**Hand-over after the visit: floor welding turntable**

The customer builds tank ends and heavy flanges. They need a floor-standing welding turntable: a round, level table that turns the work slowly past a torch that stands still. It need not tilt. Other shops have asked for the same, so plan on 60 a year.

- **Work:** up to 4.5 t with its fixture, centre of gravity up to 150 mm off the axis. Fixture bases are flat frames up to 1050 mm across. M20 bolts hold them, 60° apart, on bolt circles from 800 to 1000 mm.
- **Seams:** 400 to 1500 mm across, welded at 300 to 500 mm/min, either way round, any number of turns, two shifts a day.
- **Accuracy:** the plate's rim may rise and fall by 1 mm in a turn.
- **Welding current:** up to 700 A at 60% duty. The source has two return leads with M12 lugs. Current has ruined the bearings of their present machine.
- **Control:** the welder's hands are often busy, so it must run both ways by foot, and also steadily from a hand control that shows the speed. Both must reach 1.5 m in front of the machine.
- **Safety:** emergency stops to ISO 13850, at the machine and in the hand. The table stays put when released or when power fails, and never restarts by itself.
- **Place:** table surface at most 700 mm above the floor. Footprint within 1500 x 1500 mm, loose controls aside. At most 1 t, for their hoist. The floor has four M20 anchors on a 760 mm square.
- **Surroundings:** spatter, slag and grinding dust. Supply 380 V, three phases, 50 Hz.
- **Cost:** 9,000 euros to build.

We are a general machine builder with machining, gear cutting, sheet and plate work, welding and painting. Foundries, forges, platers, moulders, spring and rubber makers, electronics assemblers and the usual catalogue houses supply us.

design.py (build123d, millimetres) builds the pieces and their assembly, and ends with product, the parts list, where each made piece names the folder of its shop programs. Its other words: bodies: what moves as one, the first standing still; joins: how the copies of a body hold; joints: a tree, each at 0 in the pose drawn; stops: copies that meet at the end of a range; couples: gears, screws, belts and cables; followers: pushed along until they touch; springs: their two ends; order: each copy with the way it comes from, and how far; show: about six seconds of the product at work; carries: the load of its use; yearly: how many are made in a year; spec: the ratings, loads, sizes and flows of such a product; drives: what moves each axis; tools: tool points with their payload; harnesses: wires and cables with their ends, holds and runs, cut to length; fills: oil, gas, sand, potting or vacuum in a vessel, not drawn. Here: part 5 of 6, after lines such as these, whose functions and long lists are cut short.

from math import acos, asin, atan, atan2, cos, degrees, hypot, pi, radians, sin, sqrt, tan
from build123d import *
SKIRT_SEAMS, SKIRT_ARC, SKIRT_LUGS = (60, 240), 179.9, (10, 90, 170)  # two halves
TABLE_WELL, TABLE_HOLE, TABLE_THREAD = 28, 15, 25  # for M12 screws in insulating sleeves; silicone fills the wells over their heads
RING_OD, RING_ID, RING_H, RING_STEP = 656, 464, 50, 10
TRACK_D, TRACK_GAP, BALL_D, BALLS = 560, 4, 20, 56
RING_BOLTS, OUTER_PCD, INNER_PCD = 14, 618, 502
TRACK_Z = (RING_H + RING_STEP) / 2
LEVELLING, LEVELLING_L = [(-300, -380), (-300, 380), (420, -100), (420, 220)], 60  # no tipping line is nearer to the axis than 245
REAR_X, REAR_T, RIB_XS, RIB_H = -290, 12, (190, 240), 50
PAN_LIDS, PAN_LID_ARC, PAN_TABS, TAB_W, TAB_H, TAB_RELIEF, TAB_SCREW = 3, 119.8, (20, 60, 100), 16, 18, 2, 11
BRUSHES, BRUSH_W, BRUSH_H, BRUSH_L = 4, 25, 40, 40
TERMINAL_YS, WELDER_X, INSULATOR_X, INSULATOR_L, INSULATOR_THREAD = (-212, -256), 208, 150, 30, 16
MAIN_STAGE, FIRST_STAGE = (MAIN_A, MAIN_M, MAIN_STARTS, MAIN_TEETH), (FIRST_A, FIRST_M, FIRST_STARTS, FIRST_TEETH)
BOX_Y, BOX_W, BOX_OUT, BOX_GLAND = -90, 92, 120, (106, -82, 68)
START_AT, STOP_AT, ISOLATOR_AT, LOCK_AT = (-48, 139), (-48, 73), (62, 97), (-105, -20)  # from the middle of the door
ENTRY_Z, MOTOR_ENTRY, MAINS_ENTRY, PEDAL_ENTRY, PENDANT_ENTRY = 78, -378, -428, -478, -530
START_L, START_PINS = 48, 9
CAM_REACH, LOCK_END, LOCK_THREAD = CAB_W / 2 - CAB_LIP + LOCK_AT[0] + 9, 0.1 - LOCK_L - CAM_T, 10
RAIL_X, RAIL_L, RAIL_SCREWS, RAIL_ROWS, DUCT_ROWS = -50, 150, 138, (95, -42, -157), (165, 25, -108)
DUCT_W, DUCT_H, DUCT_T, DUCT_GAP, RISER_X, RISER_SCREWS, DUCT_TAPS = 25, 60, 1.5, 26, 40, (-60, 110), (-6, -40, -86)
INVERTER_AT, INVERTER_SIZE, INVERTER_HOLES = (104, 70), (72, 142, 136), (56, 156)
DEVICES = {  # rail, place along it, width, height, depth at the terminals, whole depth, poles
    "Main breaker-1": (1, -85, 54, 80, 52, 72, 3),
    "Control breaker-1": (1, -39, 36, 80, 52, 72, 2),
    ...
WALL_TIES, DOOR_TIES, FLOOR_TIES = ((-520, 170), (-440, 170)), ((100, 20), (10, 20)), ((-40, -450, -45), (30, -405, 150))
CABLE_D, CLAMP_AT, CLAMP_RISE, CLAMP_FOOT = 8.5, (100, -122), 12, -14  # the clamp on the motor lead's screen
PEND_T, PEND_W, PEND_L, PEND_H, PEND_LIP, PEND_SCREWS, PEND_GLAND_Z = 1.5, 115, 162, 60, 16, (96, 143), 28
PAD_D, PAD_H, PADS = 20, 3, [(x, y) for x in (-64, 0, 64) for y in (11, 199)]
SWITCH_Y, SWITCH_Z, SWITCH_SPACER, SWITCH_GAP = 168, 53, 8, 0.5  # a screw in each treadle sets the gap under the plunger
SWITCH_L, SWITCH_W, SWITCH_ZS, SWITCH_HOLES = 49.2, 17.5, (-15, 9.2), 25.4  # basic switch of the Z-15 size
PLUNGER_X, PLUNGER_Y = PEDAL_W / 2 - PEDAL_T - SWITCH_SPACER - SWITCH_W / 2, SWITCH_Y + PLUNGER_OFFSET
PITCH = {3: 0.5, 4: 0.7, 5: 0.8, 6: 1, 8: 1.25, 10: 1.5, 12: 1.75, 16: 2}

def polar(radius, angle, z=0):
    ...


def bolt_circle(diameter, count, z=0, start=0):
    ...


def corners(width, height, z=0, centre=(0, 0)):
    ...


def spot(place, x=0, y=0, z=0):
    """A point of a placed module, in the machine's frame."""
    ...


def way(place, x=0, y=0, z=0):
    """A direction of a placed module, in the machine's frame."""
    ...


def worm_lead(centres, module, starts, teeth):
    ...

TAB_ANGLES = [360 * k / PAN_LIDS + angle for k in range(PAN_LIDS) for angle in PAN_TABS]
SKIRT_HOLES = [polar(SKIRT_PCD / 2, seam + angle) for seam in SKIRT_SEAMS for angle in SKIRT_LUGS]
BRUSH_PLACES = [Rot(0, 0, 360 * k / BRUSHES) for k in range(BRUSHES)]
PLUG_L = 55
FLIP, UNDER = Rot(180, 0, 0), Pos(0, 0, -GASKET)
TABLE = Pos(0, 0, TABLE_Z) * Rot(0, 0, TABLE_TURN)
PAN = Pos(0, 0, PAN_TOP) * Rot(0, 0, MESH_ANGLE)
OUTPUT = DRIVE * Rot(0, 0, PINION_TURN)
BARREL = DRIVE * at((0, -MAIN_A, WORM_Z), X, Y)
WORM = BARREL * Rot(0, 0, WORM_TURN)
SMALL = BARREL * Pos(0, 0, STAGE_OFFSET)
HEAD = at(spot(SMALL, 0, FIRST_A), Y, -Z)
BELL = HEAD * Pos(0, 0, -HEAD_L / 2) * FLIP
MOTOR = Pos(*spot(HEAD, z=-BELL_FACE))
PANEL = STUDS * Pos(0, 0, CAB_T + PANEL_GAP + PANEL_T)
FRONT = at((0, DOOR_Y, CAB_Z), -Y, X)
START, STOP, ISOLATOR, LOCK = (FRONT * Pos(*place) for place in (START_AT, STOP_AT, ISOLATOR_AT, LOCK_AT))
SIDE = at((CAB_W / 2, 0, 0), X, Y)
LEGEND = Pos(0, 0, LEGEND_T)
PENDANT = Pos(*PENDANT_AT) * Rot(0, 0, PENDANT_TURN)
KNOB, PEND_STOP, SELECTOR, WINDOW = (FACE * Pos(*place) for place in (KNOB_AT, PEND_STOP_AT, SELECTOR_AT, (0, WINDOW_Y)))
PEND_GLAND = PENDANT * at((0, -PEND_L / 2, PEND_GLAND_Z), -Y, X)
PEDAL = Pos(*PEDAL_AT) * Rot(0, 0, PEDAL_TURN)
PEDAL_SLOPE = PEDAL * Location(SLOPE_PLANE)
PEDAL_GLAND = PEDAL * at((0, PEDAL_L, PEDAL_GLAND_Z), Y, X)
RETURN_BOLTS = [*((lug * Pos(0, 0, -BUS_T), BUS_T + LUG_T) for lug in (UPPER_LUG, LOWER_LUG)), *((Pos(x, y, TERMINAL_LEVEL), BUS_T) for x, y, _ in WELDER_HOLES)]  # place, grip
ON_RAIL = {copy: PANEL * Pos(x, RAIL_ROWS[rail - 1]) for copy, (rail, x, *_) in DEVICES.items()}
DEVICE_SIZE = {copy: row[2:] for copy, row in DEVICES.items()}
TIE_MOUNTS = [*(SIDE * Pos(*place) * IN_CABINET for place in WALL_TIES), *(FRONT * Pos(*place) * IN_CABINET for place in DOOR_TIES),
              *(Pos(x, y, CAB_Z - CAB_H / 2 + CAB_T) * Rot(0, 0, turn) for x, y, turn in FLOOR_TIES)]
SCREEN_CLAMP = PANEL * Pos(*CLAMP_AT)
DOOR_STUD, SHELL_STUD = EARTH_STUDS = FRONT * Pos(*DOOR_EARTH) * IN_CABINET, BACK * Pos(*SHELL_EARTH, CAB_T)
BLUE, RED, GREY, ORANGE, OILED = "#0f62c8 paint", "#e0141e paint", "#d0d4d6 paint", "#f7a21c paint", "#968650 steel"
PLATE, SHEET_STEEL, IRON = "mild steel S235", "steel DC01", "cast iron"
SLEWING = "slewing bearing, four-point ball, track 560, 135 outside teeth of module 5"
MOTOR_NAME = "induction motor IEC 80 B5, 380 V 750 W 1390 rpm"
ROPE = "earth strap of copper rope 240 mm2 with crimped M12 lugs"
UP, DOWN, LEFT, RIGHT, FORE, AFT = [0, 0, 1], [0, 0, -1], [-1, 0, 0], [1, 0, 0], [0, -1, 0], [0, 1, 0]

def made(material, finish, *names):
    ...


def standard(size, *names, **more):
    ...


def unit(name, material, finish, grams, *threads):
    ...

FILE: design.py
def thread(male, size, pitch, start, end, x=0, y=0):
    return {"male": male, "d": size, "pitch": pitch, "from": [x, y, start], "to": [x, y, end]}


def bearing(name, number, grams):
    return {f"{name} {ring}": unit(f"taper roller bearing {number}", "bearing steel 100Cr6", "steel", round(grams * share)) for ring, share in (("cone", 0.65), ("cup", 0.35))}


def many(name, last, first=1):
    return [f"{name}-{k}" for k in range(first, last + 1)]


def one(*names):
    return [f"{name}-1" for name in names]


def joined(copies, to, how):
    return [[copy, to, how] for copy in copies]


def put(copies, come_from=None, travel=60, **more):
    return {"put": [copies] if isinstance(copies, str) else copies, **({"from": come_from, "travel": travel} if come_from else {}), **more}


def joint(name, kind, on, place, axis=UP, **more):
    return {"name": name, "type": kind, "on": on, "moves": name, "at": spot(place), "axis": way(place, *axis), **more}


PIECES = {
    **made(PLATE, BLUE, "Base plate", "Side wall", "Rear wall", "Deck rib", "Deck", "Bearing seat", "Pan floor", "Pan wall", "Stand wall", "Stand top", "Cabinet boss"),
    **made(PLATE, BLUE, "Stand web", "Jack bar", "Grease nozzle"),
    **made(SHEET_STEEL, BLUE, "Service cover", "Pan lid", "Pinion guard", "Guard floor", "Guard lid"),
    **made(PLATE, OILED, "Faceplate", "Table spacer", "Centre insert"),
    **made(PLATE, RED, "Skirt", "Skirt lug"),
    **made(PLATE, "steel", "Earth shaft"),
    **made("copper", "copper", "Slip ring", "Bus plate", "Return terminal", "Grease tube"),
    **made("phenolic laminate", "#7a4520 plastic", "Insulating plate"),
    **made("FR4", "#a8b060 plastic", "Parting ring", "Parting sleeve", "Parting washer"),  # glass-epoxy laminate
    **made("brass C360", "brass", "Brush holder", "Brush cap"),
    **made("spring steel", "steel", "Brush spring", "Treadle spring"),
    **made(IRON, BLUE, "Main housing", "Output cover", "Worm cover", "Stage adapter", "Small housing", "Side cover", "Input cover", "Motor bell"),
    **made("ductile iron", "cast iron", "Wheel hub"),
    **made("card", "#3c5a50 plastic", "Lid gasket", "Barrel gasket", "Side gasket", "Head gasket"),  # oil-proof gasket paper
    **made("bronze CuSn12", "bronze", "Main wheel", "First wheel"),
    **made("nitriding steel 31CrMoV9", "steel", "Main worm", "Input worm"),
    **made("alloy steel 42CrMo4", "steel", "Output shaft", "Pinion"),
    **made("steel C45", "steel", "Output sleeve", "Pinion washer", "Backing ring"),
    **made(SHEET_STEEL, GREY, "Cabinet shell", "Cabinet end", "Door", "Pendant box", "Pendant lid"),
    **made(PLATE, GREY, "Pendant bow"),
    **made(PLATE, "zinc steel", "Mounting plate", "Lock cam"),
    **made("galvanised steel DX51D", "zinc steel", "Pedal base", "Treadle"),
    **made("foam", "black rubber", "Door gasket"),  # closed-cell EPDM with an adhesive back
    **made("acrylic", "#24100f plastic", "Window"),
    **made("FR4", "green plastic", "Display board"),
    **made("aluminium 6061-T6", "aluminium", "Knob"),
    **made(SHEET_STEEL, ORANGE, "Pedal hood", "Hood arch", "Left cheek", "Right cheek", "Pedal cover"),
    **made("steel C45", "blackened steel", "Treadle pin"),
    **made("acetal (POM)", "black plastic", "Treadle spacer", "Middle spacer", "Spring guide"),

    "Slewing inner ring": unit(SLEWING, "alloy steel 42CrMo4", "steel", 25800, {"male": False, "d": 10, "pitch": 1, "from": [-RING_ID / 2, 0, TRACK_Z], "to": [-RING_ID / 2 - 9, 0, TRACK_Z]}),
    "Slewing gear ring": unit(SLEWING, "alloy steel 42CrMo4", "steel", 38500,
                              *[thread(False, 12, PITCH[12], z, z - TABLE_THREAD, x, y) for x, y, z in bolt_circle(OUTER_PCD, RING_BOLTS, RING_STEP + RING_H)]),
    "Slewing ball": unit(SLEWING, "bearing steel 100Cr6", "steel", 33),
    "Slewing cage": unit(SLEWING, "PA6", "white plastic", 95),
    "Slewing upper seal": unit(SLEWING, "rubber NBR", "black rubber", 60),
    "Slewing lower seal": unit(SLEWING, "rubber NBR", "black rubber", 60),
    "Grease elbow": unit("compression elbow M10x1 for 6 mm tube", "brass C360", "brass", 30, thread(True, 10, 1, 0, -7)),
    "Grease nipple": unit("grease nipple on a compression union M12x1 for 6 mm tube", "brass C360", "brass", 28, thread(True, 12, 1, 0, -REAR_T)),
    "Brush": unit("copper-graphite brush 25 x 40 x 40, 200 A, with lead", "graphite", "#6b4a3a plastic", 190),  # sintered copper and graphite
    "Brush lead": unit("copper-graphite brush 25 x 40 x 40, 200 A, with lead", "copper", "copper", 55),
    "Return rope": unit(ROPE, "copper", "copper", 700),
    "Rope lug": unit(ROPE, "copper", "tin", 230),
    "Rope sleeve": unit(ROPE, "silicone", "black rubber", 5),
    "Return insulator": unit("busbar insulator 30 x 30, M10", "BMC", "#5a1c16 plastic", 55, thread(True, 10, 1.5, 0, -12), thread(False, 10, 1.5, INSULATOR_L, INSULATOR_L - INSULATOR_THREAD)),
    **bearing("Output bearing", 32013, 650), **bearing("Worm bearing", 30209, 480), **bearing("Input bearing", 32007, 220), **bearing("Tail bearing", 30305, 260),
    **standard("BEARING 6206", "End bearing inner", "End bearing outer"),
    "Circlip": {**unit("circlip DIN 471 30 x 1.5", "spring steel", "blackened steel", 4), "flexible": True},
    "Slip ring clip": {**unit("circlip DIN 471 50 x 2", "spring steel", "blackened steel", 10), "flexible": True},
    **dict.fromkeys(("Insulator lock washer", "Motor lock washer"), unit("lock washer DIN 127 B 10", "spring steel", "zinc steel", 2.5)),
    "Holder lock washer": unit("lock washer DIN 127 B 6", "spring steel", "zinc steel", 0.8),
    "Return lock washer": unit("lock washer DIN 127 B 12", "spring steel", "zinc steel", 3.8),
    "Output seal": unit("oil seal DIN 3760 65 x 80 x 8 NBR", "rubber NBR", "black rubber", 22),
    "Middle seal": unit("oil seal DIN 3760 45 x 62 x 8 NBR", "rubber NBR", "black rubber", 20),
    "Input seal": unit("oil seal DIN 3760 35 x 52 x 7 NBR", "rubber NBR", "black rubber", 13),
    "Hub key": unit("parallel key DIN 6885 A 20 x 12 x 70", "steel C45", "steel", 123),
    "Pinion key": unit("parallel key DIN 6885 A 14 x 9 x 80", "steel C45", "steel", 76),
    "First wheel key": unit("parallel key DIN 6885 A 10 x 8 x 36", "steel C45", "steel", 21),
    "Oil plug": unit("screw plug DIN 908 M16x1.5 with seal", "free-cutting steel 11SMnPb30", "zinc steel", 23, thread(True, 16, 1.5, 0, -9)),
    "Vent plug": unit("vented filler plug M16x1.5 with seal", "PA6", "#e8ecf0 plastic", 4, thread(True, 16, 1.5, 0, -9)),
    **dict.fromkeys(("Neck nipple", "Guard nipple"), unit("grease nipple DIN 71412 A M6", "free-cutting steel 11SMnPb30", "zinc steel", 3, thread(True, 6, 1, 0, -5.5))),
    "Breather": unit("breather plug M16x1.5", "brass C360", "brass", 40, thread(True, 16, 1.5, 0, -10)),
    "Sight glass": unit("oil sight glass M16x1.5", "aluminium 6061-T6", "aluminium", 12, thread(True, 16, 1.5, 0, -10)),
    "Motor case": unit(MOTOR_NAME, "aluminium A380", BLUE, 7000),
    "Motor cowl": unit(MOTOR_NAME, SHEET_STEEL, BLUE, 350),
    "Motor lid": unit(MOTOR_NAME, "aluminium A380", BLUE, 140),
    "Motor plate": unit(MOTOR_NAME, "aluminium 5052-H32", "aluminium", 7),
    "Motor rotor": unit(MOTOR_NAME, "steel C45", "blackened steel", 3300),

    "Hinge fixed leaf": unit("cabinet hinge 40 x 50", "zinc", "black paint", 32),
    "Hinge door leaf": unit("cabinet hinge 40 x 50", "zinc", "black paint", 28),
    "Lock case": unit("quarter-turn cam lock M19 with key", "zinc", "chrome", 30, thread(True, 19, 1, 0, -20)),
    "Lock plug": unit("quarter-turn cam lock M19 with key", "zinc", "chrome", 28, thread(False, 4, 0.7, LOCK_END, LOCK_END + LOCK_THREAD)),
    "Lock nut": unit("panel nut M19x1", "brass C360", "nickel", 5, thread(False, 19, 1, 0, 4)),
    "Cam washer": unit("washer ISO 7093 M4", PLATE, "zinc steel", 1),
    "Start button case": unit("lighted push button 22 mm, green, one-piece, 24 V 3 A", "PA6", "#10302c plastic", 22, thread(True, 22, 1, 0, -12)),
    "Start button cap": unit("lighted push button 22 mm, green, one-piece, 24 V 3 A", "PC", "#0aa890 plastic", 4),
    "Stop button case": unit("emergency stop button 22 mm, latching", "PA6", "#8a4a28 plastic", 16, thread(True, 22, 1, 0, -12)),
    "Stop button head": unit("emergency stop button 22 mm, latching", "PA6", "#e8304a plastic", 14),
    "Stop legend": unit("emergency stop legend plate 60", "PVC", "#f0e860 plastic", 3),
    "Contact block": unit("clip-on contact block, 2 break contacts, 24 V 3 A, for a 22 mm button", "PA6", "dark grey plastic", 30),
    "Isolator plate": unit("padlockable rotary switch handle 66, for a 22 mm hole", "PA6", "#f8dc28 plastic", 45, thread(True, 22, 1, 0, -12)),
    "Isolator knob": unit("padlockable rotary switch handle 66, for a 22 mm hole", "PA6", "#e8243c plastic", 22),
    "Isolator switch": unit("clip-on isolator switch block, 3 poles, 400 V 20 A", "PA6", "dark grey plastic", 110),
    "Device nut": unit("panel nut M22x1", "PA6", "black plastic", 2, thread(False, 22, 1, 0, 6)),
    "Plate spacer": unit("spacer sleeve 12 x 6.4 x 10", PLATE, "zinc steel", 6),
    "Switch spacer": unit("spacer sleeve 8 x 4.3 x 8", PLATE, "zinc steel", 2),
    "Rail": unit("DIN rail 35 x 7.5 x 150", PLATE, "zinc steel", 50),
    "Duct": unit("slotted wiring duct 25 x 60 x 150", "PVC", "grey plastic", 27),
    "Duct lid": unit("clip-on duct lid 25 x 150", "PVC", "grey plastic", 12),
    "Riser duct": unit("slotted wiring duct 25 x 60 x 298", "PVC", "grey plastic", 50),
    "Riser lid": unit("clip-on duct lid 25 x 298", "PVC", "grey plastic", 24),
    "Tie mount": unit("self-adhesive cable tie mount 20 x 20", "PA6", "white plastic", 1),
    "Screen clamp": unit("EMC screen clamp for 8.5 cable, screw foot M4", SHEET_STEEL, "zinc steel", 5),
    "Earth stud": unit("earthing weld stud M6 x 12 with flange", PLATE, "copper", 6, thread(True, 6, 1, 3, 15)),
    "Earth lock washer": unit("toothed lock washer DIN 6798 A 6.4", "spring steel", "zinc steel", 0.4),
    "Cabinet washer": unit("toothed lock washer DIN 6798 A 8.4", "spring steel", "zinc steel", 0.8),
    "Inverter": unit("frequency inverter 380 V 750 W, with EMC filter and safe torque off", "PC-ABS", "#303438 plastic", 1100),
    "Main breaker": unit("circuit breaker, 3 poles, 400 V C6, rail clip", "PA6", "white plastic", 330),
    "Control breaker": unit("circuit breaker, 2 poles, 400 V C2, rail clip", "PA6", "white plastic", 220),
    "Power supply": unit("power supply 380 V to 24 V 60 W, rail clip", "PC-ABS", "#4a6a9a plastic", 380),
    "Contactor": unit("contactor, 3 poles and 1 mirror break contact, 400 V 9 A, coil 24 V, rail clip", "PA6", "dark grey plastic", 480),
    "Relay": unit("relay, 4 changeovers, coil 24 V with diode, on a socket with rail clip", "PA6", "#d88a30 plastic", 75),
    "Safety relay": unit("safety relay 24 V, 2 channels with cross-fault detection, monitored reset, 2 outputs 6 A, rail clip", "PA6", "#f0d020 plastic", 220),
    "Control terminals": unit("terminal strip, 8 ways, 2.5 mm2, rail clip", "PA6", "grey plastic", 90),
    "Mains terminals": unit("terminal strip, 3 ways, 6 mm2, rail clip", "PA6", "grey plastic", 45),
    "Earth terminals": unit("earth terminal strip, 4 ways, 6 mm2, rail clip", "PA6", "#8cc020 plastic", 92),
    "Gland": {"bought": "GLAND M16", "finish": "black plastic"},
    "Gland nut": unit("gland lock nut M16x1.5", "PA6", "black plastic", 2, thread(False, 16, 1.5, 0, 5)),
    "Pedal gland": {"bought": "GLAND M12", "finish": "black plastic"},
    "Pedal gland nut": unit("gland lock nut M12x1.5", "PA6", "black plastic", 1, thread(False, 12, 1.5, 0, 5)),
    "Socket": unit("circular flange socket, shell 20", "zinc", "nickel", 28, thread(True, 22, 1, 4, 14)),
    "Plug": unit("circular cable plug, shell 20", "zinc", "nickel", 50, thread(False, 22, 1, 6, 14)),
    "Potentiometer": unit("potentiometer 10k, 24 mm", "zinc", "zinc steel", 20, thread(True, 9, 0.75, 0, 6)),
    "Potentiometer shaft": unit("potentiometer 10k, 24 mm", "brass C360", "nickel", 5),
    "Potentiometer nut": unit("panel nut M9x0.75", "brass C360", "nickel", 1, thread(False, 9, 0.75, 0, 2)),
    "Pendant stop case": unit("emergency stop switch 16 mm, latching, 2 break contacts, 24 V 3 A", "PA6", "#c8281e plastic", 8, thread(True, 16, 1, 0, -12)),
    "Pendant stop head": unit("emergency stop switch 16 mm, latching, 2 break contacts, 24 V 3 A", "PA6", "#d8243c plastic", 5),
    "Pendant stop legend": unit("emergency stop legend plate 32", "PVC", "#f0b050 plastic", 1),
    "Selector case": unit("selector switch 16 mm, 3 positions, 24 V 3 A", "PA6", "black plastic", 8, thread(True, 16, 1, 0, -12)),
    "Selector knob": unit("selector switch 16 mm, 3 positions, 24 V 3 A", "PA6", "black plastic", 3),
    "Pendant device nut": unit("panel nut M16x1", "PA6", "black plastic", 1, thread(False, 16, 1, 0, 4)),
    "Microswitch": unit("microswitch 49 x 17.5 with spring plunger, 250 V 15 A", "bakelite", "black plastic", 26),
    "Microswitch plunger": unit("microswitch 49 x 17.5 with spring plunger, 250 V 15 A", "PA6", "red plastic", 1),

    **standard("ROD M5x60", "Brush cap stud"),
    **standard("ISO4762 M6x12", "Service cover screw", "Brush lug screw"),
    **standard("ISO4762 M6x20", "Earth shaft screw", "Holder screw"),
    **standard("ISO4762 M6x25", "Bus screw"),
    **standard("ISO4762 M6x30", "Bell screw"),
    **standard("ISO4762 M8x20", "Insert screw", "Skirt screw"),
    **standard("ISO4762 M8x30", "Adapter screw"),
    **standard("ISO4762 M8x35", "Insulating plate screw"),
    **standard("ISO4762 M10x30", "Wheel screw"),
    **standard("ISO4762 M12x60", "Table screw"),
    **standard("ISO4762 M16x70", "Ring screw"),
    **standard("ISO4017 M4x8", "Setting screw"),
    **standard("ISO4017 M6x20", "Small housing bolt", "Side cover bolt", "Input cover bolt", finish=BLUE),
    **standard("ISO4017 M8x16", "Guard bolt", "Cabinet bolt"),
    **standard("ISO4017 M8x25", "Worm cover bolt", finish=BLUE),
    **standard("ISO4017 M10x25", "Insulator bolt"),
    **standard("ISO4017 M10x25", "Motor bolt", finish=BLUE),
    **standard("ISO4017 M10x30", "Output cover bolt", "Jack bar bolt", finish=BLUE),
    **standard("ISO4017 M10x35", "Jack screw"),
    **standard("ISO4017 M12x40", "Return bolt"),
    **standard("ISO4017 M16x40", "Foot bolt", finish=BLUE),
    **standard("ISO4017 M16x60", "Levelling screw"),
    **standard("ISO7045 M3x6", "Lid screw", "Board screw"),
    **standard("ISO7045 M3x8", "Socket screw"),
    **standard("ISO7045 M4x6", "Pan lid screw"),
    **standard("ISO7045 M4x8", "Rail screw", "Duct screw", "Inverter screw", "Screen clamp screw", "Cam screw", "Cheek screw", "Pedal cover screw"),
    **standard("ISO10642 M4x12", "Hinge screw"),
    **standard("ISO10642 M8x20", "Pinion bolt"),
    **standard("ISO4026 M3x5", "Knob screw"),
    **standard("ISO4032 M3", "Socket nut"),
    **standard("ISO4032 M4", "Hinge nut"),
    **standard("ISO10511 M4", "Switch nut"),
    **standard("ISO4032 M5", "Brush cap nut"),
    **standard("ISO7040 M6", "Bus nut"),
    **standard("ISO4032 M6", "Plate nut", "Earth nut"),
    **standard("ISO4032 M10", "Jack nut"),
    **standard("ISO4032 M12", "Return nut"),
    **standard("ISO4032 M16", "Levelling nut"),
    **standard("ISO7089 M6", "Holder washer", "Bus washer"),
    **standard("ISO7089 M8", "Insulating plate washer"),
    **standard("ISO7089 M10", "Insulator washer"),

    **standard("ISO7089 M12", "Return washer", "Table washer"),
    **standard("ISO7089 M16", "Foot washer", finish=BLUE),
    **standard("CLINCH M3", "Lid nut"),
    **standard("CLINCH M4", "Hinge clinch nut", "Cheek nut", "Pedal cover nut", "Setting nut"),
    **standard("STANDOFF M3x12", "Board standoff"),
    **standard("STUD M4x35", "Switch stud"),
    **standard("STUD M6x25", "Plate stud"),
    **standard("FOOT 20x3", "Rubber foot"),
}

BODIES = {
    "frame": ["Base plate-1"],
    "table": one("Faceplate", "Table spacer", "Parting ring", "Centre insert", "Earth shaft", "Slip ring", "Slip ring clip", "Slewing gear ring", "Slewing upper seal")
             + many("Parting sleeve", RING_BOLTS) + many("Parting washer", RING_BOLTS) + many("Table washer", RING_BOLTS)
             + many("Table screw", RING_BOLTS) + many("Insert screw", 4) + many("Earth shaft screw", 3) + many("Skirt", 2) + many("Skirt lug", 6) + many("Skirt screw", 6),
    "pinion": one("Output shaft", "Wheel hub", "Main wheel", "Output sleeve", "Pinion", "Pinion washer")
              + many("Hub key", 2) + many("Pinion key", 2) + many("Pinion bolt", 2) + many("Wheel screw", 6) + many("Output bearing cone", 2),
    "main worm": one("Main worm", "First wheel key", "First wheel", "End bearing inner", "Circlip") + many("Worm bearing cone", 2),
    "motor": one("Input worm", "Input bearing cone", "Backing ring", "Tail bearing cone", "Motor rotor"),
    "door": one("Door", "Lock case", "Lock nut", "Start button case", "Stop legend", "Stop button case", "Isolator plate", "Isolator switch", "Earth stud", "Earth lock washer", "Earth nut")
            + many("Tie mount", 4, 3) + many("Hinge door leaf", 2) + many("Hinge screw", 4) + many("Hinge nut", 4)
            + one("Contact block") + many("Device nut", 3),
    "lock": one("Lock plug", "Lock cam", "Cam washer", "Cam screw"),
    "isolator": one("Isolator knob"),
    "start button": one("Start button cap"),
    "stop button": one("Stop button head"),
    "pendant": one("Pendant box", "Pendant lid", "Window", "Display board", "Potentiometer", "Potentiometer nut", "Pendant stop legend", "Pendant stop case", "Selector case")
               + many("Pendant bow", 2) + many("Lid nut", 4) + many("Lid screw", 4) + many("Board standoff", 4) + many("Board screw", 4) + many("Pendant device nut", 2) + ["Gland-3", "Gland nut-3"],
    "speed knob": one("Potentiometer shaft", "Knob", "Knob screw"),
    "selector": one("Selector knob"),
    "pendant stop": one("Pendant stop head"),
    "pedal": one("Pedal base", "Treadle pin", "Middle spacer", "Pedal hood", "Hood arch", "Left cheek", "Right cheek", "Pedal cover", "Pedal gland", "Pedal gland nut")
             + many("Treadle spacer", 2) + many("Treadle spring", 2) + many("Spring guide", 2) + many("Microswitch", 2) + many("Switch stud", 4) + many("Switch spacer", 4) + many("Switch nut", 4)
             + many("Cheek nut", 4) + many("Cheek screw", 4) + many("Pedal cover nut", 4) + many("Pedal cover screw", 4) + many("Rubber foot", len(PADS)),
    "left treadle": ["Treadle-1", "Spring guide-3", "Setting nut-1", "Setting screw-1"],
    "right treadle": ["Treadle-2", "Spring guide-4", "Setting nut-2", "Setting screw-2"],
    "left plunger": ["Microswitch plunger-1"],
    "right plunger": ["Microswitch plunger-2"],
}
TREADLES = [(1, "left", -1), (2, "right", 1)]

# Threadlocker holds the screws of table, wheel, pinion, insert, skirt, earth shaft, lock cam and knob, the brush caps' studs, the foot bolts, the hinge nuts and the treadles' setting screws; they count as plain threads
# The ring screws are of class 10.9, and are locked by their preload, at 210 N m. The table screws are of class 8.8, at 70 N m, which spares their laminate washers.
JOINS = [
    # fillet welds, MAG
    *joined(many("Side wall", 2) + many("Stand wall", 2) + one("Rear wall", "Stand web"), "Base plate-1", "weld"),
    *joined(many("Stand wall", 2) + one("Stand top"), "Stand web-1", "weld"),
    *joined(many("Side wall", 2), "Rear wall-1", "weld"), *joined(many("Deck rib", 2), "Side wall-1", "weld"), *joined(many("Deck rib", 2), "Side wall-2", "weld"),
    *joined(many("Side wall", 2) + many("Deck rib", 2) + one("Rear wall", "Bearing seat"), "Deck-1", "weld"),
    *joined(many("Stand wall", 2), "Stand top-1", "weld"), *joined(many("Cabinet boss", 4), "Side wall-1", "weld"),
    *joined(one("Bearing seat", "Pan wall"), "Pan floor-1", "weld"), ["Table spacer-1", "Faceplate-1", "weld"],
    *joined(many("Skirt lug", 3), "Skirt-1", "weld"), *joined(many("Skirt lug", 6, 4), "Skirt-2", "weld"),
    # seams in sheet, TIG
    *joined(many("Cabinet end", 2), "Cabinet shell-1", "weld"), *joined(many("Pendant bow", 2), "Pendant box-1", "weld"),
    *joined(one("Pedal hood", "Left cheek", "Right cheek"), "Hood arch-1", "weld"),
    *joined(one("Guard floor", "Guard lid", "Grease nozzle"), "Pinion guard-1", "weld"),
    ["Earth stud-1", "Door-1", "weld"], ["Earth stud-2", "Cabinet shell-1", "weld"],  # stud welds
    # inner rings and seals; the outer rings slide in their bores and are set by the covers
    *joined(many("Output bearing cone", 2), "Output shaft-1", "press"), *joined(many("Worm bearing cone", 2) + one("End bearing inner"), "Main worm-1", "press"),
    *joined(one("Input bearing cone", "Tail bearing cone"), "Input worm-1", "press"), ["Main wheel-1", "Wheel hub-1", "press"],
    ["Output seal-1", "Output cover-1", "press"], ["Middle seal-1", "Stage adapter-1", "press"], ["Input seal-1", "Motor bell-1", "press"], ["Slip ring-1", "Earth shaft-1", "press"],
    # the keyed hubs of the output shaft, H7/m6, put on warm
    *joined(one("Wheel hub", "Pinion"), "Output shaft-1", "press"),
    # the guides of the treadles' springs
    *joined(many("Spring guide", 2), "Pedal base-1", "press"), ["Spring guide-3", "Treadle-1", "press"], ["Spring guide-4", "Treadle-2", "press"],
    # the nuts of the compression fittings close an olive on the tube, and can be undone
    *joined(one("Grease elbow", "Grease nipple"), "Grease tube-1", "crimp"),
    # self-clinching parts
    *joined(many("Plate stud", 4) + many("Hinge clinch nut", 4), "Cabinet shell-1", "press"),
    *joined(many("Lid nut", 4), "Pendant box-1", "press"), *joined(many("Board standoff", 4), "Pendant lid-1", "press"),
    *joined(many("Switch stud", 4) + many("Cheek nut", 4), "Pedal base-1", "press"), *[[f"Setting nut-{k}", f"Treadle-{k}", "press"] for k in (1, 2)],
    *joined(many("Pedal cover nut", 2), "Left cheek-1", "press"), *joined(many("Pedal cover nut", 4, 3), "Right cheek-1", "press"),
    # the clips of bought devices
    *[[copy, f"Rail-{rail}", "clamp"] for copy, (rail, *_) in DEVICES.items()],
    ["Contact block-1", "Stop button case-1", "clamp"], ["Isolator switch-1", "Isolator plate-1", "clamp"],
    *[[f"Duct lid-{k}", f"Duct-{k}", "clamp"] for k in (1, 2, 3)], ["Riser lid-1", "Riser duct-1", "clamp"],
    # adhesive backs
    *joined(one("Door gasket") + many("Tie mount", 2), "Cabinet shell-1", "glue"), *joined(many("Tie mount", 4, 3), "Door-1", "glue"),
    *joined(many("Tie mount", 6, 5), "Cabinet end-1", "glue"), ["Window-1", "Pendant lid-1", "glue"],
    *joined(many("Rubber foot", len(PADS)), "Pedal base-1", "glue"),
]

REDUCER_STEPS = [
    put("Main housing-1"),
    {"group": "output shaft", "steps": [
        {"group": "wheel", "steps": [put("Wheel hub-1"), put("Main wheel-1", UP, 80), put(many("Wheel screw", 6), UP)]},
        put("Output shaft-1"), put("Hub key-1", way(OUTPUT, 1)), put("Hub key-2", way(OUTPUT, -1)), put("@wheel", UP, 320),
        put("Output sleeve-1", UP, 250), put(one("Output bearing cone", "Output bearing cup"), DOWN)]},
    put("@output shaft", UP, 200),
    put("Main worm-1", RIGHT, 260, lead=worm_lead(*MAIN_STAGE), at=spot(BARREL)),
    put(one("Worm bearing cone", "Worm bearing cup"), LEFT), put(["Worm bearing cone-2", "Worm bearing cup-2"], RIGHT, 180),
    put(["Output bearing cone-2", "Output bearing cup-2"], UP, 180), put("Lid gasket-1", UP, 220),
    put("Output cover-1", UP, 220), put(many("Output cover bolt", 8), UP), put("Output seal-1", UP, 140), put("Neck nipple-1", AFT, 20),
    put("Barrel gasket-1", LEFT), put("Worm cover-1", LEFT), put(many("Worm cover bolt", 4), LEFT),
    put("Barrel gasket-2", RIGHT, 160), put("Stage adapter-1", RIGHT, 160), put(many("Adapter screw", 4), RIGHT, 80), put("Middle seal-1", RIGHT, 110),
    put("First wheel key-1", way(WORM, 1), 20), put("First wheel-1", RIGHT, 80), put(one("End bearing inner", "End bearing outer"), RIGHT), put("Circlip-1", RIGHT, 20),
    put("Side gasket-1", RIGHT, 110), put("Small housing-1", RIGHT, 110),
    *[put(f"Small housing bolt-{k}", path=[[-22, 0, 0], way(SMALL * FLIP, *out), [200, 0, 0]] if out[1] > -1 else [[-22, 0, 0], [0, 0, 150]]) for k, out in enumerate(bolt_circle(40, 6), 1)],
    put("Side gasket-2", RIGHT), put("Side cover-1", RIGHT), put(many("Side cover bolt", 6), RIGHT),
    put("Input worm-1", FORE, 160, lead=worm_lead(*FIRST_STAGE), at=spot(HEAD)),
    put(one("Input bearing cone", "Input bearing cup"), FORE, 90), put("Backing ring-1", AFT), put(one("Tail bearing cone", "Tail bearing cup"), AFT),
    put("Head gasket-2", AFT), put("Input cover-1", AFT), put(many("Input cover bolt", 4), AFT),
    {"group": "bell", "steps": [put("Motor bell-1"), put("Input seal-1", AFT)]},
    put("Head gasket-1", FORE, 80), put("@bell", FORE, 80), put(many("Bell screw", 4), FORE, 80),
    put(one("Oil plug", "Sight glass"), RIGHT, 20), put(one("Breather", "Vent plug"), UP, 20), put("Oil plug-2", DOWN, 20), put("Sight glass-2", AFT, 20),
    put(one("Motor case", "Motor cowl", "Motor lid", "Motor plate", "Motor rotor"), FORE),
    *[put(f"Motor {name}-{k}", path=[[0, -30, 0], way(BELL, *out), [0, -260, 0]]) for k, out in enumerate(bolt_circle(80, 4, start=45), 1) for name in ("lock washer", "bolt")],
    put("Pinion key-1", way(OUTPUT, 1), 20), put("Pinion key-2", way(OUTPUT, -1), 20),
    put("Pinion-1", UP, 100), put("Pinion washer-1", UP), put(many("Pinion bolt", 2), UP),
]

CABINET_STEPS = [
    {"group": "cabinet", "steps": [
        put("Cabinet shell-1"), put(many("Plate stud", 4), AFT), put(many("Hinge clinch nut", 4), LEFT, 30),
        put("Earth stud-2", FORE), put("Cabinet end-1", DOWN), put("Cabinet end-2", UP), put("Door gasket-1", FORE),
        put(many("Tie mount", 2), LEFT, 30), put(many("Tie mount", 6, 5), UP, 30), put("Earth lock washer-2", FORE), put("Earth nut-2", FORE),
        put(many("Gland", 2) + many("Socket", 2), RIGHT), put(many("Socket screw", 8), RIGHT), put(many("Gland nut", 2) + many("Socket nut", 8), LEFT, 30)]},
    put("@cabinet", FORE, 200), put(many("Cabinet washer", 4), FORE, 300), put(many("Cabinet bolt", 4), FORE, 300), put(many("Plate spacer", 4), FORE, 300),
    {"group": "panel", "steps": [
        put("Mounting plate-1"), put(many("Rail", 3) + many("Duct", 3) + one("Riser duct", "Inverter", "Screen clamp"), FORE),
        put(many("Rail screw", 6) + many("Duct screw", 8) + many("Inverter screw", 4) + one("Screen clamp screw"), FORE, 160),
        put(list(DEVICES), FORE)]},
    put("@panel", FORE, 300), put(many("Plate nut", 4), FORE, 300), put(many("Duct lid", 3) + one("Riser lid"), FORE, 300),
    {"group": "door", "steps": [
        put("Door-1"), put(one("Earth stud") + many("Tie mount", 4, 3), AFT), put("Earth lock washer-1", AFT), put("Earth nut-1", AFT),
        put(one("Hinge fixed leaf", "Hinge door leaf"), RIGHT), put(["Hinge fixed leaf-2", "Hinge door leaf-2"], RIGHT),
        put(many("Hinge screw", 4), RIGHT), put(many("Hinge nut", 4), LEFT, 20),
        put(one("Start button case", "Start button cap"), FORE), put("Stop legend-1", FORE), put(one("Stop button case", "Stop button head"), FORE),
        put(one("Isolator plate", "Isolator knob"), FORE), put(one("Lock case", "Lock plug"), FORE), put(many("Device nut", 3) + one("Lock nut"), AFT),
        put(one("Contact block", "Isolator switch", "Lock cam"), AFT), put("Cam washer-1", AFT), put("Cam screw-1", AFT)]},
    put("@door", path=[[12, 0, 0], [0, -120, 0]]), put(many("Hinge screw", 8, 5), RIGHT),
]

PENDANT_STEPS = [
    put("Pendant box-1"), put("Pendant bow-1", way(PENDANT, 1)), put("Pendant bow-2", way(PENDANT, -1)),
    *[put(f"Lid nut-{k}", path=[[0, 0, -10], way(PENDANT, y=-y / 3), [0, 0, 30]]) for k, (x, y, _) in enumerate(corners(*PEND_SCREWS), 1)],
    put("Gland-3", way(PEND_GLAND, z=1)), put("Gland nut-3", way(PEND_GLAND, z=-1), 30),
    {"group": "pendant lid", "steps": [
        put("Pendant lid-1"), put(many("Board standoff", 4), UP), put("Window-1", UP), put("Display board-1", DOWN), put(many("Board screw", 4), DOWN),
        put(one("Potentiometer", "Potentiometer shaft"), DOWN), put("Potentiometer nut-1", UP), put("Knob-1", UP), put("Knob screw-1", way(PENDANT, y=-1), 15),
        put("Pendant stop legend-1", UP), put(one("Pendant stop case", "Pendant stop head"), UP), put(one("Selector case", "Selector knob"), UP),
        put(many("Pendant device nut", 2), DOWN)]},
    put("@pendant lid", UP), put(many("Lid screw", 4), UP),
]

PEDAL_STEPS = [
    put("Pedal base-1"), put(many("Spring guide", 2), UP), put(many("Rubber foot", len(PADS)), DOWN),
    *[step for k, name, side in TREADLES for step in (
        put(many("Cheek nut", 2 * k, 2 * k - 1), way(PEDAL, -side), 20), put(many("Switch stud", 2 * k, 2 * k - 1), way(PEDAL, side)),
        {"group": f"{name} treadle", "steps": [put(f"Treadle-{k}"), put([f"Spring guide-{k + 2}", f"Setting nut-{k}"], DOWN),
                                               put(f"Setting screw-{k}", UP), put(f"Treadle spring-{k}", DOWN)]},
        put(f"@{name} treadle", path=[[0, 0, 7], way(PEDAL, y=-200)]))],
    put(many("Treadle spacer", 2) + one("Middle spacer"), UP), put("Treadle pin-1", way(PEDAL, 1), 180),
    *[step for k, name, side in TREADLES for step in (
        put(many("Switch spacer", 2 * k, 2 * k - 1), way(PEDAL, -side), 40),
        put([f"Microswitch-{k}", f"Microswitch plunger-{k}"], path=[way(PEDAL, -30 * side), [0, 0, 60]]), put(many("Switch nut", 2 * k, 2 * k - 1), way(PEDAL, -side), 20))],
    put("Pedal gland-1", way(PEDAL, y=1)), put("Pedal gland nut-1", way(PEDAL, y=-1), 20),
    {"group": "hood", "steps": [
        put("Pedal hood-1"), put("Hood arch-1", way(PEDAL, y=1)), put(one("Left cheek", "Right cheek"), way(PEDAL, y=1)),
        put(many("Pedal cover nut", 4), way(PEDAL_SLOPE, z=-1), 8)]},
    put("@hood", UP, 80), put(many("Cheek screw", 2), way(PEDAL, -1)), put(many("Cheek screw", 4, 3), way(PEDAL, 1)),
    put("Pedal cover-1", way(PEDAL_SLOPE, z=1)), put(many("Pedal cover screw", 4), way(PEDAL_SLOPE, z=1)),
]


def return_bolt(k):
    behind = way(RETURN_BOLTS[k - 1][0], z=-1)
    return [put(f"Return washer-{2 * k - 1}", behind), put(f"Return bolt-{k}", behind)]


def return_nut(k):
    return [put(copy, way(RETURN_BOLTS[k - 1][0], z=1), 40) for copy in (f"Return washer-{2 * k}", f"Return lock washer-{k}", f"Return nut-{k}")]


THROUGH_HATCH = [[0, 0, -160], [-600, 0, 0]]
# Lock nuts and washers go in on their screws, self-clinching parts are pressed in before their sheet is welded, and weldments are machined and coated before more is fitted
ORDER = [
    put("Base plate-1"), put(many("Stand wall", 2), UP), put("Stand web-1", UP, 200), put("Stand top-1", UP), put(many("Side wall", 2), UP, 200), put("Rear wall-1", LEFT, 200),
    put(many("Deck rib", 2), UP), put("Deck-1", UP), put("Bearing seat-1", UP), put("Pan floor-1", UP), put("Pan wall-1", UP), put(many("Cabinet boss", 4), FORE),
    *[put(f"Levelling {name}-{k}", path=[[0, 0, LEVELLING_L], [x / 2, 0, 0]]) for k, (x, _) in enumerate(LEVELLING, 1) for name in ("nut", "screw")],
    {"group": "brush gear", "steps": [
        put("Bus plate-1"), put(many("Brush holder", BRUSHES), DOWN), *[put(many(f"Holder {name}", 2 * BRUSHES), UP) for name in ("washer", "lock washer", "screw")],
        *[put(many("Brush cap stud", 2 * k, 2 * k - 1), way(place, 1)) for k, place in enumerate(BRUSH_PLACES, 1)],
        put("Insulating plate-1", UP), put(many("Bus washer", BRUSHES), UP), put(many("Bus screw", BRUSHES), UP), put(many("Bus nut", BRUSHES), DOWN), *return_bolt(1)]},
    put("@brush gear", path=[[0, 0, -120], [700, 0, 0]]), *[put(many(f"Insulating plate {name}", 4), path=THROUGH_HATCH) for name in ("washer", "screw")],
    {"group": "terminal", "steps": [put("Return terminal-1"), *return_bolt(2), *return_bolt(3), *return_nut(3), *return_bolt(4), *return_nut(4)]},
    put(many("Return insulator", 2), UP, 30), put("@terminal", path=[[0, 0, 15], [400, 0, 0]]), *[put(many(f"Insulator {name}", 2), UP) for name in ("washer", "lock washer", "bolt")],
    put(one("Return rope", "Rope sleeve") + many("Rope lug", 2), path=[[0, -35, 0], [20, 0, 0], [0, 0, -30], [500, 0, 0]]), *return_nut(1), *return_nut(2),
    put(one("Slewing inner ring", "Slewing gear ring", "Slewing cage", "Slewing upper seal", "Slewing lower seal") + many("Slewing ball", BALLS), UP),
    put(many("Ring screw", RING_BOLTS), UP, 100),
    put("Grease elbow-1", RIGHT, 30), put("Grease tube-1", path=THROUGH_HATCH), put("Grease nipple-1", LEFT),
    *[put(copy, UP) for copy in many("Pan lid", PAN_LIDS)], *[put(f"Pan lid screw-{k}", way(PAN, *polar(1, angle)), 20) for k, angle in enumerate(TAB_ANGLES, 1)],
    put("Parting ring-1", UP, 100),
    {"group": "table", "steps": [put("Faceplate-1"), put("Table spacer-1", DOWN)]}, put("@table", UP, 100),
    *[put(many(name, RING_BOLTS), UP, 90) for name in ("Parting sleeve", "Parting washer", "Table washer", "Table screw")],
    {"group": "reducer", "steps": REDUCER_STEPS}, put("@reducer", path=[way(PAN, 12), [350, 0, 0]]),
    *[put(many(name, last, last - 1), path=[[0, 0, 50], *aside, [500, 0, 0]]) for name in ("Foot washer", "Foot bolt")
      for last, aside in ((2, [[0, -80, 0], [0, 0, -120]]), (4, [[0, 40, 0]]))],
    put("Jack bar-1", path=[[10, 0, 0], [0, 0, -60], [200, 0, 0]]), put(many("Jack bar bolt", 2), RIGHT), put(many("Jack nut", 2), RIGHT), put(many("Jack screw", 2), RIGHT),
    {"group": "guard", "steps": [put("Pinion guard-1"), put("Guard floor-1", DOWN), put("Guard lid-1", UP), put("Grease nozzle-1", RIGHT), put("Guard nipple-1", RIGHT)]},
    put("@guard", RIGHT, 160), put(many("Guard bolt", 2), RIGHT),
    *[step for k, seam in enumerate(SKIRT_SEAMS, 1) for step in (
        {"group": f"skirt {k}", "steps": [put(f"Skirt-{k}"), put(many("Skirt lug", 3 * k, 3 * k - 2), UP)]},
        put(f"@skirt {k}", path=[[0, 0, -5], way(TABLE, *polar(700, seam + 90))]))],
    *[put(f"Skirt screw-{k}", path=[[0, 0, -70], way(TABLE, x / 3, y / 3)]) for k, (x, y, _) in enumerate(SKIRT_HOLES, 1)],
    {"group": "earth shaft", "steps": [put("Earth shaft-1"), put("Slip ring-1", DOWN, 80), put("Slip ring clip-1", DOWN, 20), put("Centre insert-1", UP), put(many("Earth shaft screw", 3), UP)]},
    put("@earth shaft", UP, 240), put(many("Insert screw", 4), UP),
    *[put(copies, path=[way(place, out), [0, 0, -120], way(place, -out), THROUGH_HATCH[1]]) for k, place in enumerate(BRUSH_PLACES, 1)
      for copies, out in (([f"Brush-{k}", f"Brush lead-{k}"], 75), (f"Brush spring-{k}", 36), (f"Brush cap-{k}", 52), (many("Brush cap nut", 2 * k, 2 * k - 1), 48))],
    *[put(copy, path=THROUGH_HATCH) for copy in many("Brush lug screw", BRUSHES)],
    put("Service cover-1", LEFT), put(many("Service cover screw", 4), LEFT),
    *CABINET_STEPS,
    {"group": "pendant", "steps": PENDANT_STEPS}, put("@pendant", UP, 100),
    {"group": "pedal", "steps": PEDAL_STEPS}, put("@pedal", LEFT, 400),
    put(many("Plug", 2), RIGHT),
]


def wire_end(copy, by, place, point, out, **more):
    return {"on": copy, "by": by, "at": spot(place, *point), "out": way(place, *out), **more}


def gland_hold(copy, place):
    return {"by": copy, "at": spot(place, z=12), "along": way(place, z=1)}


def plug_end(k, entry, by):
    return wire_end(f"Socket-{k}", by, SIDE, (entry, ENTRY_Z, PLUG_L), UP, drawn=f"Plug-{k}", after=f"Plug-{k}")


def terminals(copy, side, shift=0):
    """The upper (1) or lower (-1) row of a device on a rail; a lone wire enters `shift` ways from the middle."""
    width, height, _, _, poles = DEVICE_SIZE[copy]
    return wire_end(copy, "ferrule", ON_RAIL[copy], (shift * width / poles, side * height / 2, WIRE_LEVEL), (0, side, 0), row=RIGHT, pitch=width / poles)


def branch(place, point, along, **more):
    return {"at": spot(place, *point), "along": way(place, *along), **more}


def tie(k):
    return {"tie": f"Tie mount-{k}", **branch(TIE_MOUNTS[k - 1], (0, 0, 12), RIGHT)}


def phases(net, start, end, size="1.5 mm2", amps=3.4, count=3):
    return [[f"{net}{k}", f"{start}.{k}", f"{end}.{k}", f"{size} black 600 V", amps] for k in range(1, count + 1)]


def signal(net, *pins, size="0.5 mm2 dark blue 600 V", amps=0.3):
    return [[net, a, b, size, amps] for a, b in zip(pins, pins[1:])]


def tails(nets, size, *routes):
    """The stripped cores of a control cable, each led in its own colour from pin to pin."""
    return [wire for k, (net, colour, pins) in enumerate(zip(nets, SIGNAL_COLOURS, routes), 1) for wire in signal(net, f"strip.{k}", *pins, size=f"{size} {colour}")]


def cores(nets, colours, amps, taken=0):
    """A cable's cores in the order of their pins; at its first end they follow the pins that are taken."""
    return [[net, str(taken + k), str(k), colour, 0 if net == "PE" else amps] for k, (net, colour) in enumerate(zip(nets, colours), 1)]


WIRE_LEVEL = 22
INVERTER = PANEL * Pos(*INVERTER_AT) * Pos(0, -INVERTER_SIZE[1] / 2)
TAGS = {"f1": "Main breaker-1", "f2": "Control breaker-1", "g1": "Power supply-1", "km": "Contactor-1", "k1": "Relay-1", "k2": "Relay-2",
        "sr": "Safety relay-1", "xc": "Control terminals-1", "xm": "Mains terminals-1", "xe": "Earth terminals-1"}
TAP_ENDS = [  # for each duct, from the riser outward: the terminal rows that are fed there (t: upper, b: lower)
    [["g1t"], ["f2t"], ["f1t"]],
    [["g1b", "srt"], ["f2b", "k1t", "k2t"], ["f1b", "kmt"]],
    [["srb", "xet"], ["k1b", "k2b", "xmt"], ["kmb", "xct"]],
]
PANEL_ENDS = {end: terminals(TAGS[end[:2]], 1 if end[2] == "t" else -1) for taps in TAP_ENDS for ends in taps for end in ends}
DUCT_FORKS = {**{f"r{row}": branch(PANEL, (RISER_X, y, WIRE_LEVEL), AFT) for row, y in enumerate(DUCT_ROWS)},
              **{f"d{row}{k}": branch(PANEL, (x, y, WIRE_LEVEL), LEFT) for row, y in enumerate(DUCT_ROWS) for k, x in enumerate(DUCT_TAPS)}}
DUCT_BENDS = {name: DUCT_FORKS.pop(name)["at"] for name in ("r0", "d02")}
POWER_COLOURS = ["brown", "black", "grey", "green-yellow"]
SIGNAL_COLOURS = ["white", "brown", "green", "yellow", "grey", "pink", "blue", "red", "black", "violet", "grey-pink", "red-blue"]  # DIN 47100
CONTROL_NETS, SPEED_NETS = ["STOP1", "STOP2", "S12", "S22", "+24V", "0V", "FWD", "REV"], ["SET", "ACM", "+10V", "SPEED"]
PENDANT_NETS = CONTROL_NETS + SPEED_NETS
PEDAL_NETS = ["+24V", "FWD", "REV"]


def duct_run(duct, *names, slack=1):
    """A run that lies straight in a duct from fork to fork, or to a row of terminals."""
    points = [Vector(DUCT_BENDS.get(name) or {**DUCT_FORKS, **PANEL_ENDS}[name]["at"]) for name in names]
    length = round(sum((b - a).length for a, b in zip(points, points[1:]))) + slack
    return {"via": [names[0], length, *[DUCT_BENDS[name] for name in names[1:-1]], names[-1]], "in": duct}


DUCT_RUNS = [
    duct_run("Riser duct-1", "r2", "r1"), duct_run("Riser duct-1", "r1", "r0", "d00", slack=-6),
    duct_run("Duct-1", "d00", "d01"), duct_run("Duct-1", "d01", "d02", "f1t", slack=-9),
    *[duct_run(f"Duct-{row + 1}", a, b) for row in (1, 2) for a, b in ((f"r{row}", f"d{row}0"), (f"d{row}0", f"d{row}1"), (f"d{row}1", f"d{row}2"))],
    *[duct_run(f"Duct-{row + 1}", f"d{row}{k}", end, slack=-3) for row, taps in enumerate(TAP_ENDS) for k, ends in enumerate(taps) for end in ends if f"d{row}{k}" in DUCT_FORKS],
]
MOTOR_WAY = [[240, -368, 82], [304, -340, 90], [363, -291, 115], [407, -222, 160], [433, -170, 230], [470, -175, 340], [505, -215, 425], [545, -234, 462], [600, -236, 482], [655, -232, 490]]
PEDAL_WAY = [[298, -452, 56], [392, -400, 36], [474, -387, 22], [555, -421, 4], [600, -482, 4], [608, -567, 4], [566, -682, 18], [467, -728, 18], [346, -707, 18], [255, -653, 18], [206, -589, 18],
             [190, -511, 18], [205, -426, 26], [260, -365, 30], [351, -344, 42], [446, -383, 44], [503, -472, 30], [506, -579, 30], [480, -671, 30], [412, -727, 30], [292, -700, 30],
             [166, -618, 10], [70, -560, 4], [0, -520, 4], [-52, -545, 14]]
PENDANT_WAY = [[296, -509, 68], [374, -447, 54], [472, -335, 30], [584, -295, 8], [680, -347, 4], [726, -420, 4], [728, -510, 4], [680, -640, 4], [590, -705, 10], [490, -700, 13],
               [380, -690, 4], [290, -672, 4], [232, -615, 4], [224, -550, 4], [276, -482, 4], [400, -462, 4], [479, -508, 4], [497, -570, 4], [465, -647, 12], [400, -720, 21],
               [340, -830, 4], [270, -915, 4], [195, -925, 8], [148, -885, 20]]

# Supplies: 380 V, 3 phases, 3.7 A from the site lead; 24 V, 2.5 A from the power supply (g1); 10 V from the inverter.
# Motor, 380 V 2 A: mains terminals (xm), isolator, main breaker (f1), contactor (km), inverter, motor lead.
# Each stop button breaks both channels of the safety relay (sr): S11, STOP1, S12 and S21, STOP2, S22. A short between the channels trips it; with one channel bridged, the other stops, and no reset follows.
# Its outputs hold the contactor with the green lamp (ON), and release the inverter's safe torque off (STO).
# The start button resets it, from S33 to S34, only through break contacts of both relays and the contactor: never with selector or treadle on, nor with a welded contactor.
# Selector and treadles put +24V on FWD or REV; each relay (k1, k2) closes one input of the inverter and opens the other, so that opposite commands stop the table.
# The potentiometer gives SET, and the display board reads SPEED, over the pendant lead and the speed lead, which keeps out of the ducts.
# The screens of these two are earthed through the shells of plug and socket; that of the motor lead by the screen clamp and in the motor's terminal box.
# Protective earth: a stud each on cabinet and door, the motor through its lead, the frame through the cabinet's bolts and their toothed washers.
# The second 0V terminal of the power supply is earthed (PELV), so that a control wire that chafes through to earth can start nothing.
# Welding return, 800 A: faceplate, earth shaft, slip ring, brushes, bus plate, return rope, return terminal with two M12 bolts for lugs up to 12 thick.
HARNESSES = [
    {"name": "Cabinet loom", "after": "Plate nut-1",
     "ends": {**PANEL_ENDS,
              "feed": wire_end("Inverter-1", "ferrule", INVERTER, (-18, 0, 55), FORE, row=RIGHT, pitch=7),
              "io": wire_end("Inverter-1", "ferrule", INVERTER, (-14, 0, 110), FORE, row=RIGHT, pitch=4),
              "qin": wire_end("Isolator switch-1", "ferrule", ISOLATOR, (0, -25, -52), FORE, row=RIGHT, pitch=12),
              "qout": wire_end("Isolator switch-1", "ferrule", ISOLATOR, (0, -25, -30), FORE, row=RIGHT, pitch=12),
              "start": wire_end("Start button case-1", "ferrule", START, (0, 0, -START_L), DOWN,
                                pins={str(k): spot(START, *pin) for k, pin in enumerate(corners(START_PINS, START_PINS, -START_L), 1)}),
              "stop": wire_end("Contact block-1", "ferrule", STOP, (15, 0, -42), RIGHT, row=UP, pitch=8),
              "pe": wire_end("Earth stud-1", "ring M6", DOOR_STUD, (0, 0, 3), FORE, row=AFT)},
     "holds": {**DUCT_FORKS, "drive": branch(INVERTER, (-24, -55, 60), AFT), "wall": tie(1), "side": tie(2), "hinge": tie(3), "door": tie(4),
               "switch": branch(FRONT, (ISOLATOR_AT[0], DOOR_TIES[0][1], -16), LEFT), "fork": branch(FRONT, (-12, DOOR_TIES[0][1], -16), LEFT),
               "buttons": branch(STOP, (50, -10, -42), AFT)},
     "runs": [*DUCT_RUNS, ["r2", 80, "drive", 53, "feed"], ["drive", 80, "io"], {"via": ["r2", 150, "side", 81, "wall", 220, "hinge"], "cover": "spiral"},
              ["hinge", 40, "switch", 55, "door", 23, "fork", 60, "buttons", 110, "start"], ["switch", 64, "qin"], ["switch", 52, "qout"], ["buttons", 34, "stop"], ["fork", 70, "pe"]],
     "wires": [*phases("L", "xmt", "qin"), *phases("Q", "qout", "f1t"), *phases("F", "f1b", "kmt"), *phases("K", "kmb", "feed"),
               *phases("Q", "f1t", "f2t", amps=0.3, count=2), *phases("G", "f2b", "g1b", "0.75 mm2", 0.3, 2),
               *[["PE", f"xet.{k}", end, "1.5 mm2 green-yellow"] for k, end in enumerate(("feed.4", "g1b.3", "pe.1"), 1)], ["0V>PE", "g1t.3", "xet.4", "1.5 mm2 green-yellow"],
               *signal("+24V", "g1t.1", "srt.1", "srb.2", "srt.3", "xct.5"), *signal("0V", "start.4", "g1t.2", "srb.1", "k2b.2", "k1b.2", "kmb.5", "xct.6", "io.5"),
               *signal("S11", "srt.4", "stop.1"), *signal("STOP1", "stop.2", "xct.1"), *signal("S12", "xct.3", "srb.4"),
               *signal("S21", "srt.5", "stop.3"), *signal("STOP2", "stop.4", "xct.2"), *signal("S22", "xct.4", "srb.5"),
               *signal("S33", "srt.6", "k2b.3"), *signal("REV OFF", "k2b.4", "k1b.3"), *signal("NEUTRAL", "k1b.4", "kmb.4"), *signal("READY", "kmt.4", "start.1"), *signal("S34", "start.2", "srb.6"),
               *signal("ON", "srt.2", "kmt.5", "start.3"), *signal("STO", "srb.3", "io.4"),
               *signal("FWD", "xct.7", "k1b.1"), *signal("REV", "xct.8", "k2b.1"), *signal("DCM", "io.1", "k2t.1", "k1t.1"),
               *signal("FWD ON", "k1t.2", "k2t.3"), *signal("DI1", "k2t.4", "io.2"), *signal("REV ON", "k2t.2", "k1t.3"), *signal("DI2", "k1t.4", "io.3")]},
    {"name": "Socket loom", "after": "Plate nut-1",
     "ends": {"xcb": terminals(TAGS["xc"], -1), **{name: wire_end(f"Socket-{k}", "solder", SIDE, (entry, z, -14), DOWN, row=AFT, pitch=1.6)
                                                   for k, name, entry, z in ((1, "pedal", PEDAL_ENTRY, ENTRY_Z), (2, "pendant", PENDANT_ENTRY, ENTRY_Z - 3))}},
     "holds": {"fork": branch(SIDE, (PEDAL_ENTRY - 20, ENTRY_Z - 15, -100), DOWN), "floor": tie(5)},
     "runs": [{"via": ["xcb", 115, "floor", 135, "fork"], "cover": "spiral"}, ["fork", 95, "pedal"], ["fork", 100, "pendant"]],
     "wires": [wire for name, nets in (("pendant", CONTROL_NETS), ("pedal", PEDAL_NETS)) for k, net in enumerate(nets, 1)
               for wire in signal(net, f"xcb.{CONTROL_NETS.index(net) + 1}", f"{name}.{k}", size="0.25 mm2 blue")]},
    {"name": "Speed lead", "after": "Plate nut-1",
     "ends": {"socket": wire_end("Socket-2", "solder", SIDE, (PENDANT_ENTRY, ENTRY_Z + 5, -14), DOWN, row=AFT, pitch=1.6),
              "inverter": wire_end("Inverter-1", "ferrule", INVERTER, (-14, 0, 128), FORE, row=RIGHT, pitch=4)},
     "runs": [["socket", 235, "inverter"]],
     "cables": [{"kind": "4x0.25 screened twisted-pair cable", "d": 5.3, "from": "socket", "to": "inverter", "cores": cores(SPEED_NETS, SIGNAL_COLOURS, 0.01, taken=len(CONTROL_NETS))}]},
    {"name": "Site lead", "after": "Plate nut-1",  # the installer's cable runs on to the site's supply, and ends here just outside its gland
     "ends": {"site": {"by": "open", "at": spot(SIDE, MAINS_ENTRY, ENTRY_Z, 34), "out": LEFT}, "strip": branch(SIDE, (MAINS_ENTRY, ENTRY_Z, -90), DOWN, by="strip"),
              "xmb": terminals(TAGS["xm"], -1), "xeb": terminals(TAGS["xe"], -1, shift=-1.5)},
     "holds": {"gland": gland_hold("Gland-2", SIDE * Pos(MAINS_ENTRY, ENTRY_Z)), "floor": tie(6)},
     "runs": [["site", 22, "gland", 106, "strip", 70, "floor", 96, "xmb"], ["floor", 150, "xeb"]],
     "cables": [{"kind": "4x1.5 cable", "d": CABLE_D, "from": "site", "to": "strip", "cores": cores(["L1", "L2", "L3", "PE"], POWER_COLOURS, 3.7)}],
     "wires": [*phases("L", "strip", "xmb"), ["PE", "strip.4", "xeb.1", "1.5 mm2 green-yellow"]]},
    {"name": "Earth link", "after": "Plate nut-1",
     "ends": {"xeb": terminals(TAGS["xe"], -1, shift=0.5), "pe": wire_end("Earth stud-2", "ring M6", SHELL_STUD, (0, 0, 3), LEFT, row=FORE)},
     "runs": [["xeb", 65, "pe"]],
     "wires": [["PE", "xeb.3", "pe.1", "1.5 mm2 green-yellow"]]},
    {"name": "Motor lead", "after": "Plate nut-1",
     "ends": {"inverter": wire_end("Inverter-1", "ferrule", INVERTER, (18, 0, 70), FORE, row=RIGHT, pitch=7), "motor": wire_end("Motor case-1", "lead", MOTOR, BOX_GLAND, UP)},
     "holds": {"gland": gland_hold("Gland-1", SIDE * Pos(MOTOR_ENTRY, ENTRY_Z)), "plate": {"by": "Screen clamp-1", **branch(SCREEN_CLAMP, (0, 0, CLAMP_RISE), AFT)}},
     "runs": [["inverter", 140, "plate", 130, "gland", 860, *MOTOR_WAY, "motor"]],
     "cables": [{"kind": "4x1.5 screened cable", "d": CABLE_D, "from": "inverter", "to": "motor", "cores": cores(["U", "V", "W", "PE"], POWER_COLOURS, 2)}]},
    {"name": "Pedal lead", "after": "Pedal gland nut-1",
     "ends": {"plug": plug_end(1, PEDAL_ENTRY, "M17 4"), "strip": branch(PEDAL_GLAND, (0, 0, -25), DOWN, by="strip", body="pedal"),
              **{name: wire_end(f"Microswitch-{k}", "screw", PEDAL, (side * (PLUNGER_X - SWITCH_W / 2), SWITCH_Y, SWITCH_Z + 6), (-side, 0, 0), pitch=6) for k, name, side in TREADLES}},
     "holds": {"gland": gland_hold("Pedal gland-1", PEDAL_GLAND)},
     "runs": [["plug", 2630, *PEDAL_WAY, "gland", 37, "strip", 80, "left"], ["strip", 80, "right"]],
     "cables": [{"kind": "3x0.5 cable", "d": 6.5, "from": "plug", "to": "strip", "cores": cores(PEDAL_NETS, SIGNAL_COLOURS, 0.3)}],
     "wires": tails(PEDAL_NETS, "0.5 mm2", ["right.1", "left.1"], ["right.2"], ["left.2"])},
    {"name": "Pendant lead", "after": "Gland nut-3",
     "ends": {"plug": plug_end(2, PENDANT_ENTRY, "M17 12"), "strip": branch(PEND_GLAND, (0, 0, -22), DOWN, by="strip", body="pendant"),
              "stop": wire_end("Pendant stop case-1", "solder", PEND_STOP * LEGEND, (0, 0, -24), DOWN, pitch=3),
              "selector": wire_end("Selector case-1", "solder", SELECTOR, (0, 0, -24), DOWN, pitch=4),
              "pot": wire_end("Potentiometer-1", "solder", KNOB, (0, 15, -PEND_T - 8), DOWN, row=way(KNOB, 1), pitch=5),
              "board": {"board": "Display board-1", "ref": "J1", "fitted_in_place": True}},
     "holds": {"gland": gland_hold("Gland-3", PEND_GLAND), "fork": branch(PENDANT, (0, -35, 14), AFT, body="pendant"), "front": branch(PENDANT, (0, -5, 14), AFT, body="pendant")},
     "runs": [["plug", 2490, *PENDANT_WAY, "gland", 34, "strip", 29, "fork", 31, "front", 42, "board"], ["fork", 39, "stop"], ["fork", 38, "selector"], ["front", 40, "pot"]],
     "cables": [{"kind": "12x0.25 screened twisted-pair cable", "d": CABLE_D, "from": "plug", "to": "strip", "cores": cores(PENDANT_NETS, SIGNAL_COLOURS, 0.3)}],
     "wires": tails(PENDANT_NETS, "0.25 mm2", ["stop.1"], ["stop.3"], ["stop.2"], ["stop.4"], ["selector.2", "board.1"], ["board.2"], ["selector.1"], ["selector.3"],
                    ["pot.2"], ["pot.1", "board.4"], ["pot.3"], ["board.3"])},
]

product = {
    "name": "Floor welding turntable, 5 t",
    "yearly": 60,
    "pieces": PIECES,
    "bodies": BODIES,
    "joins": JOINS,
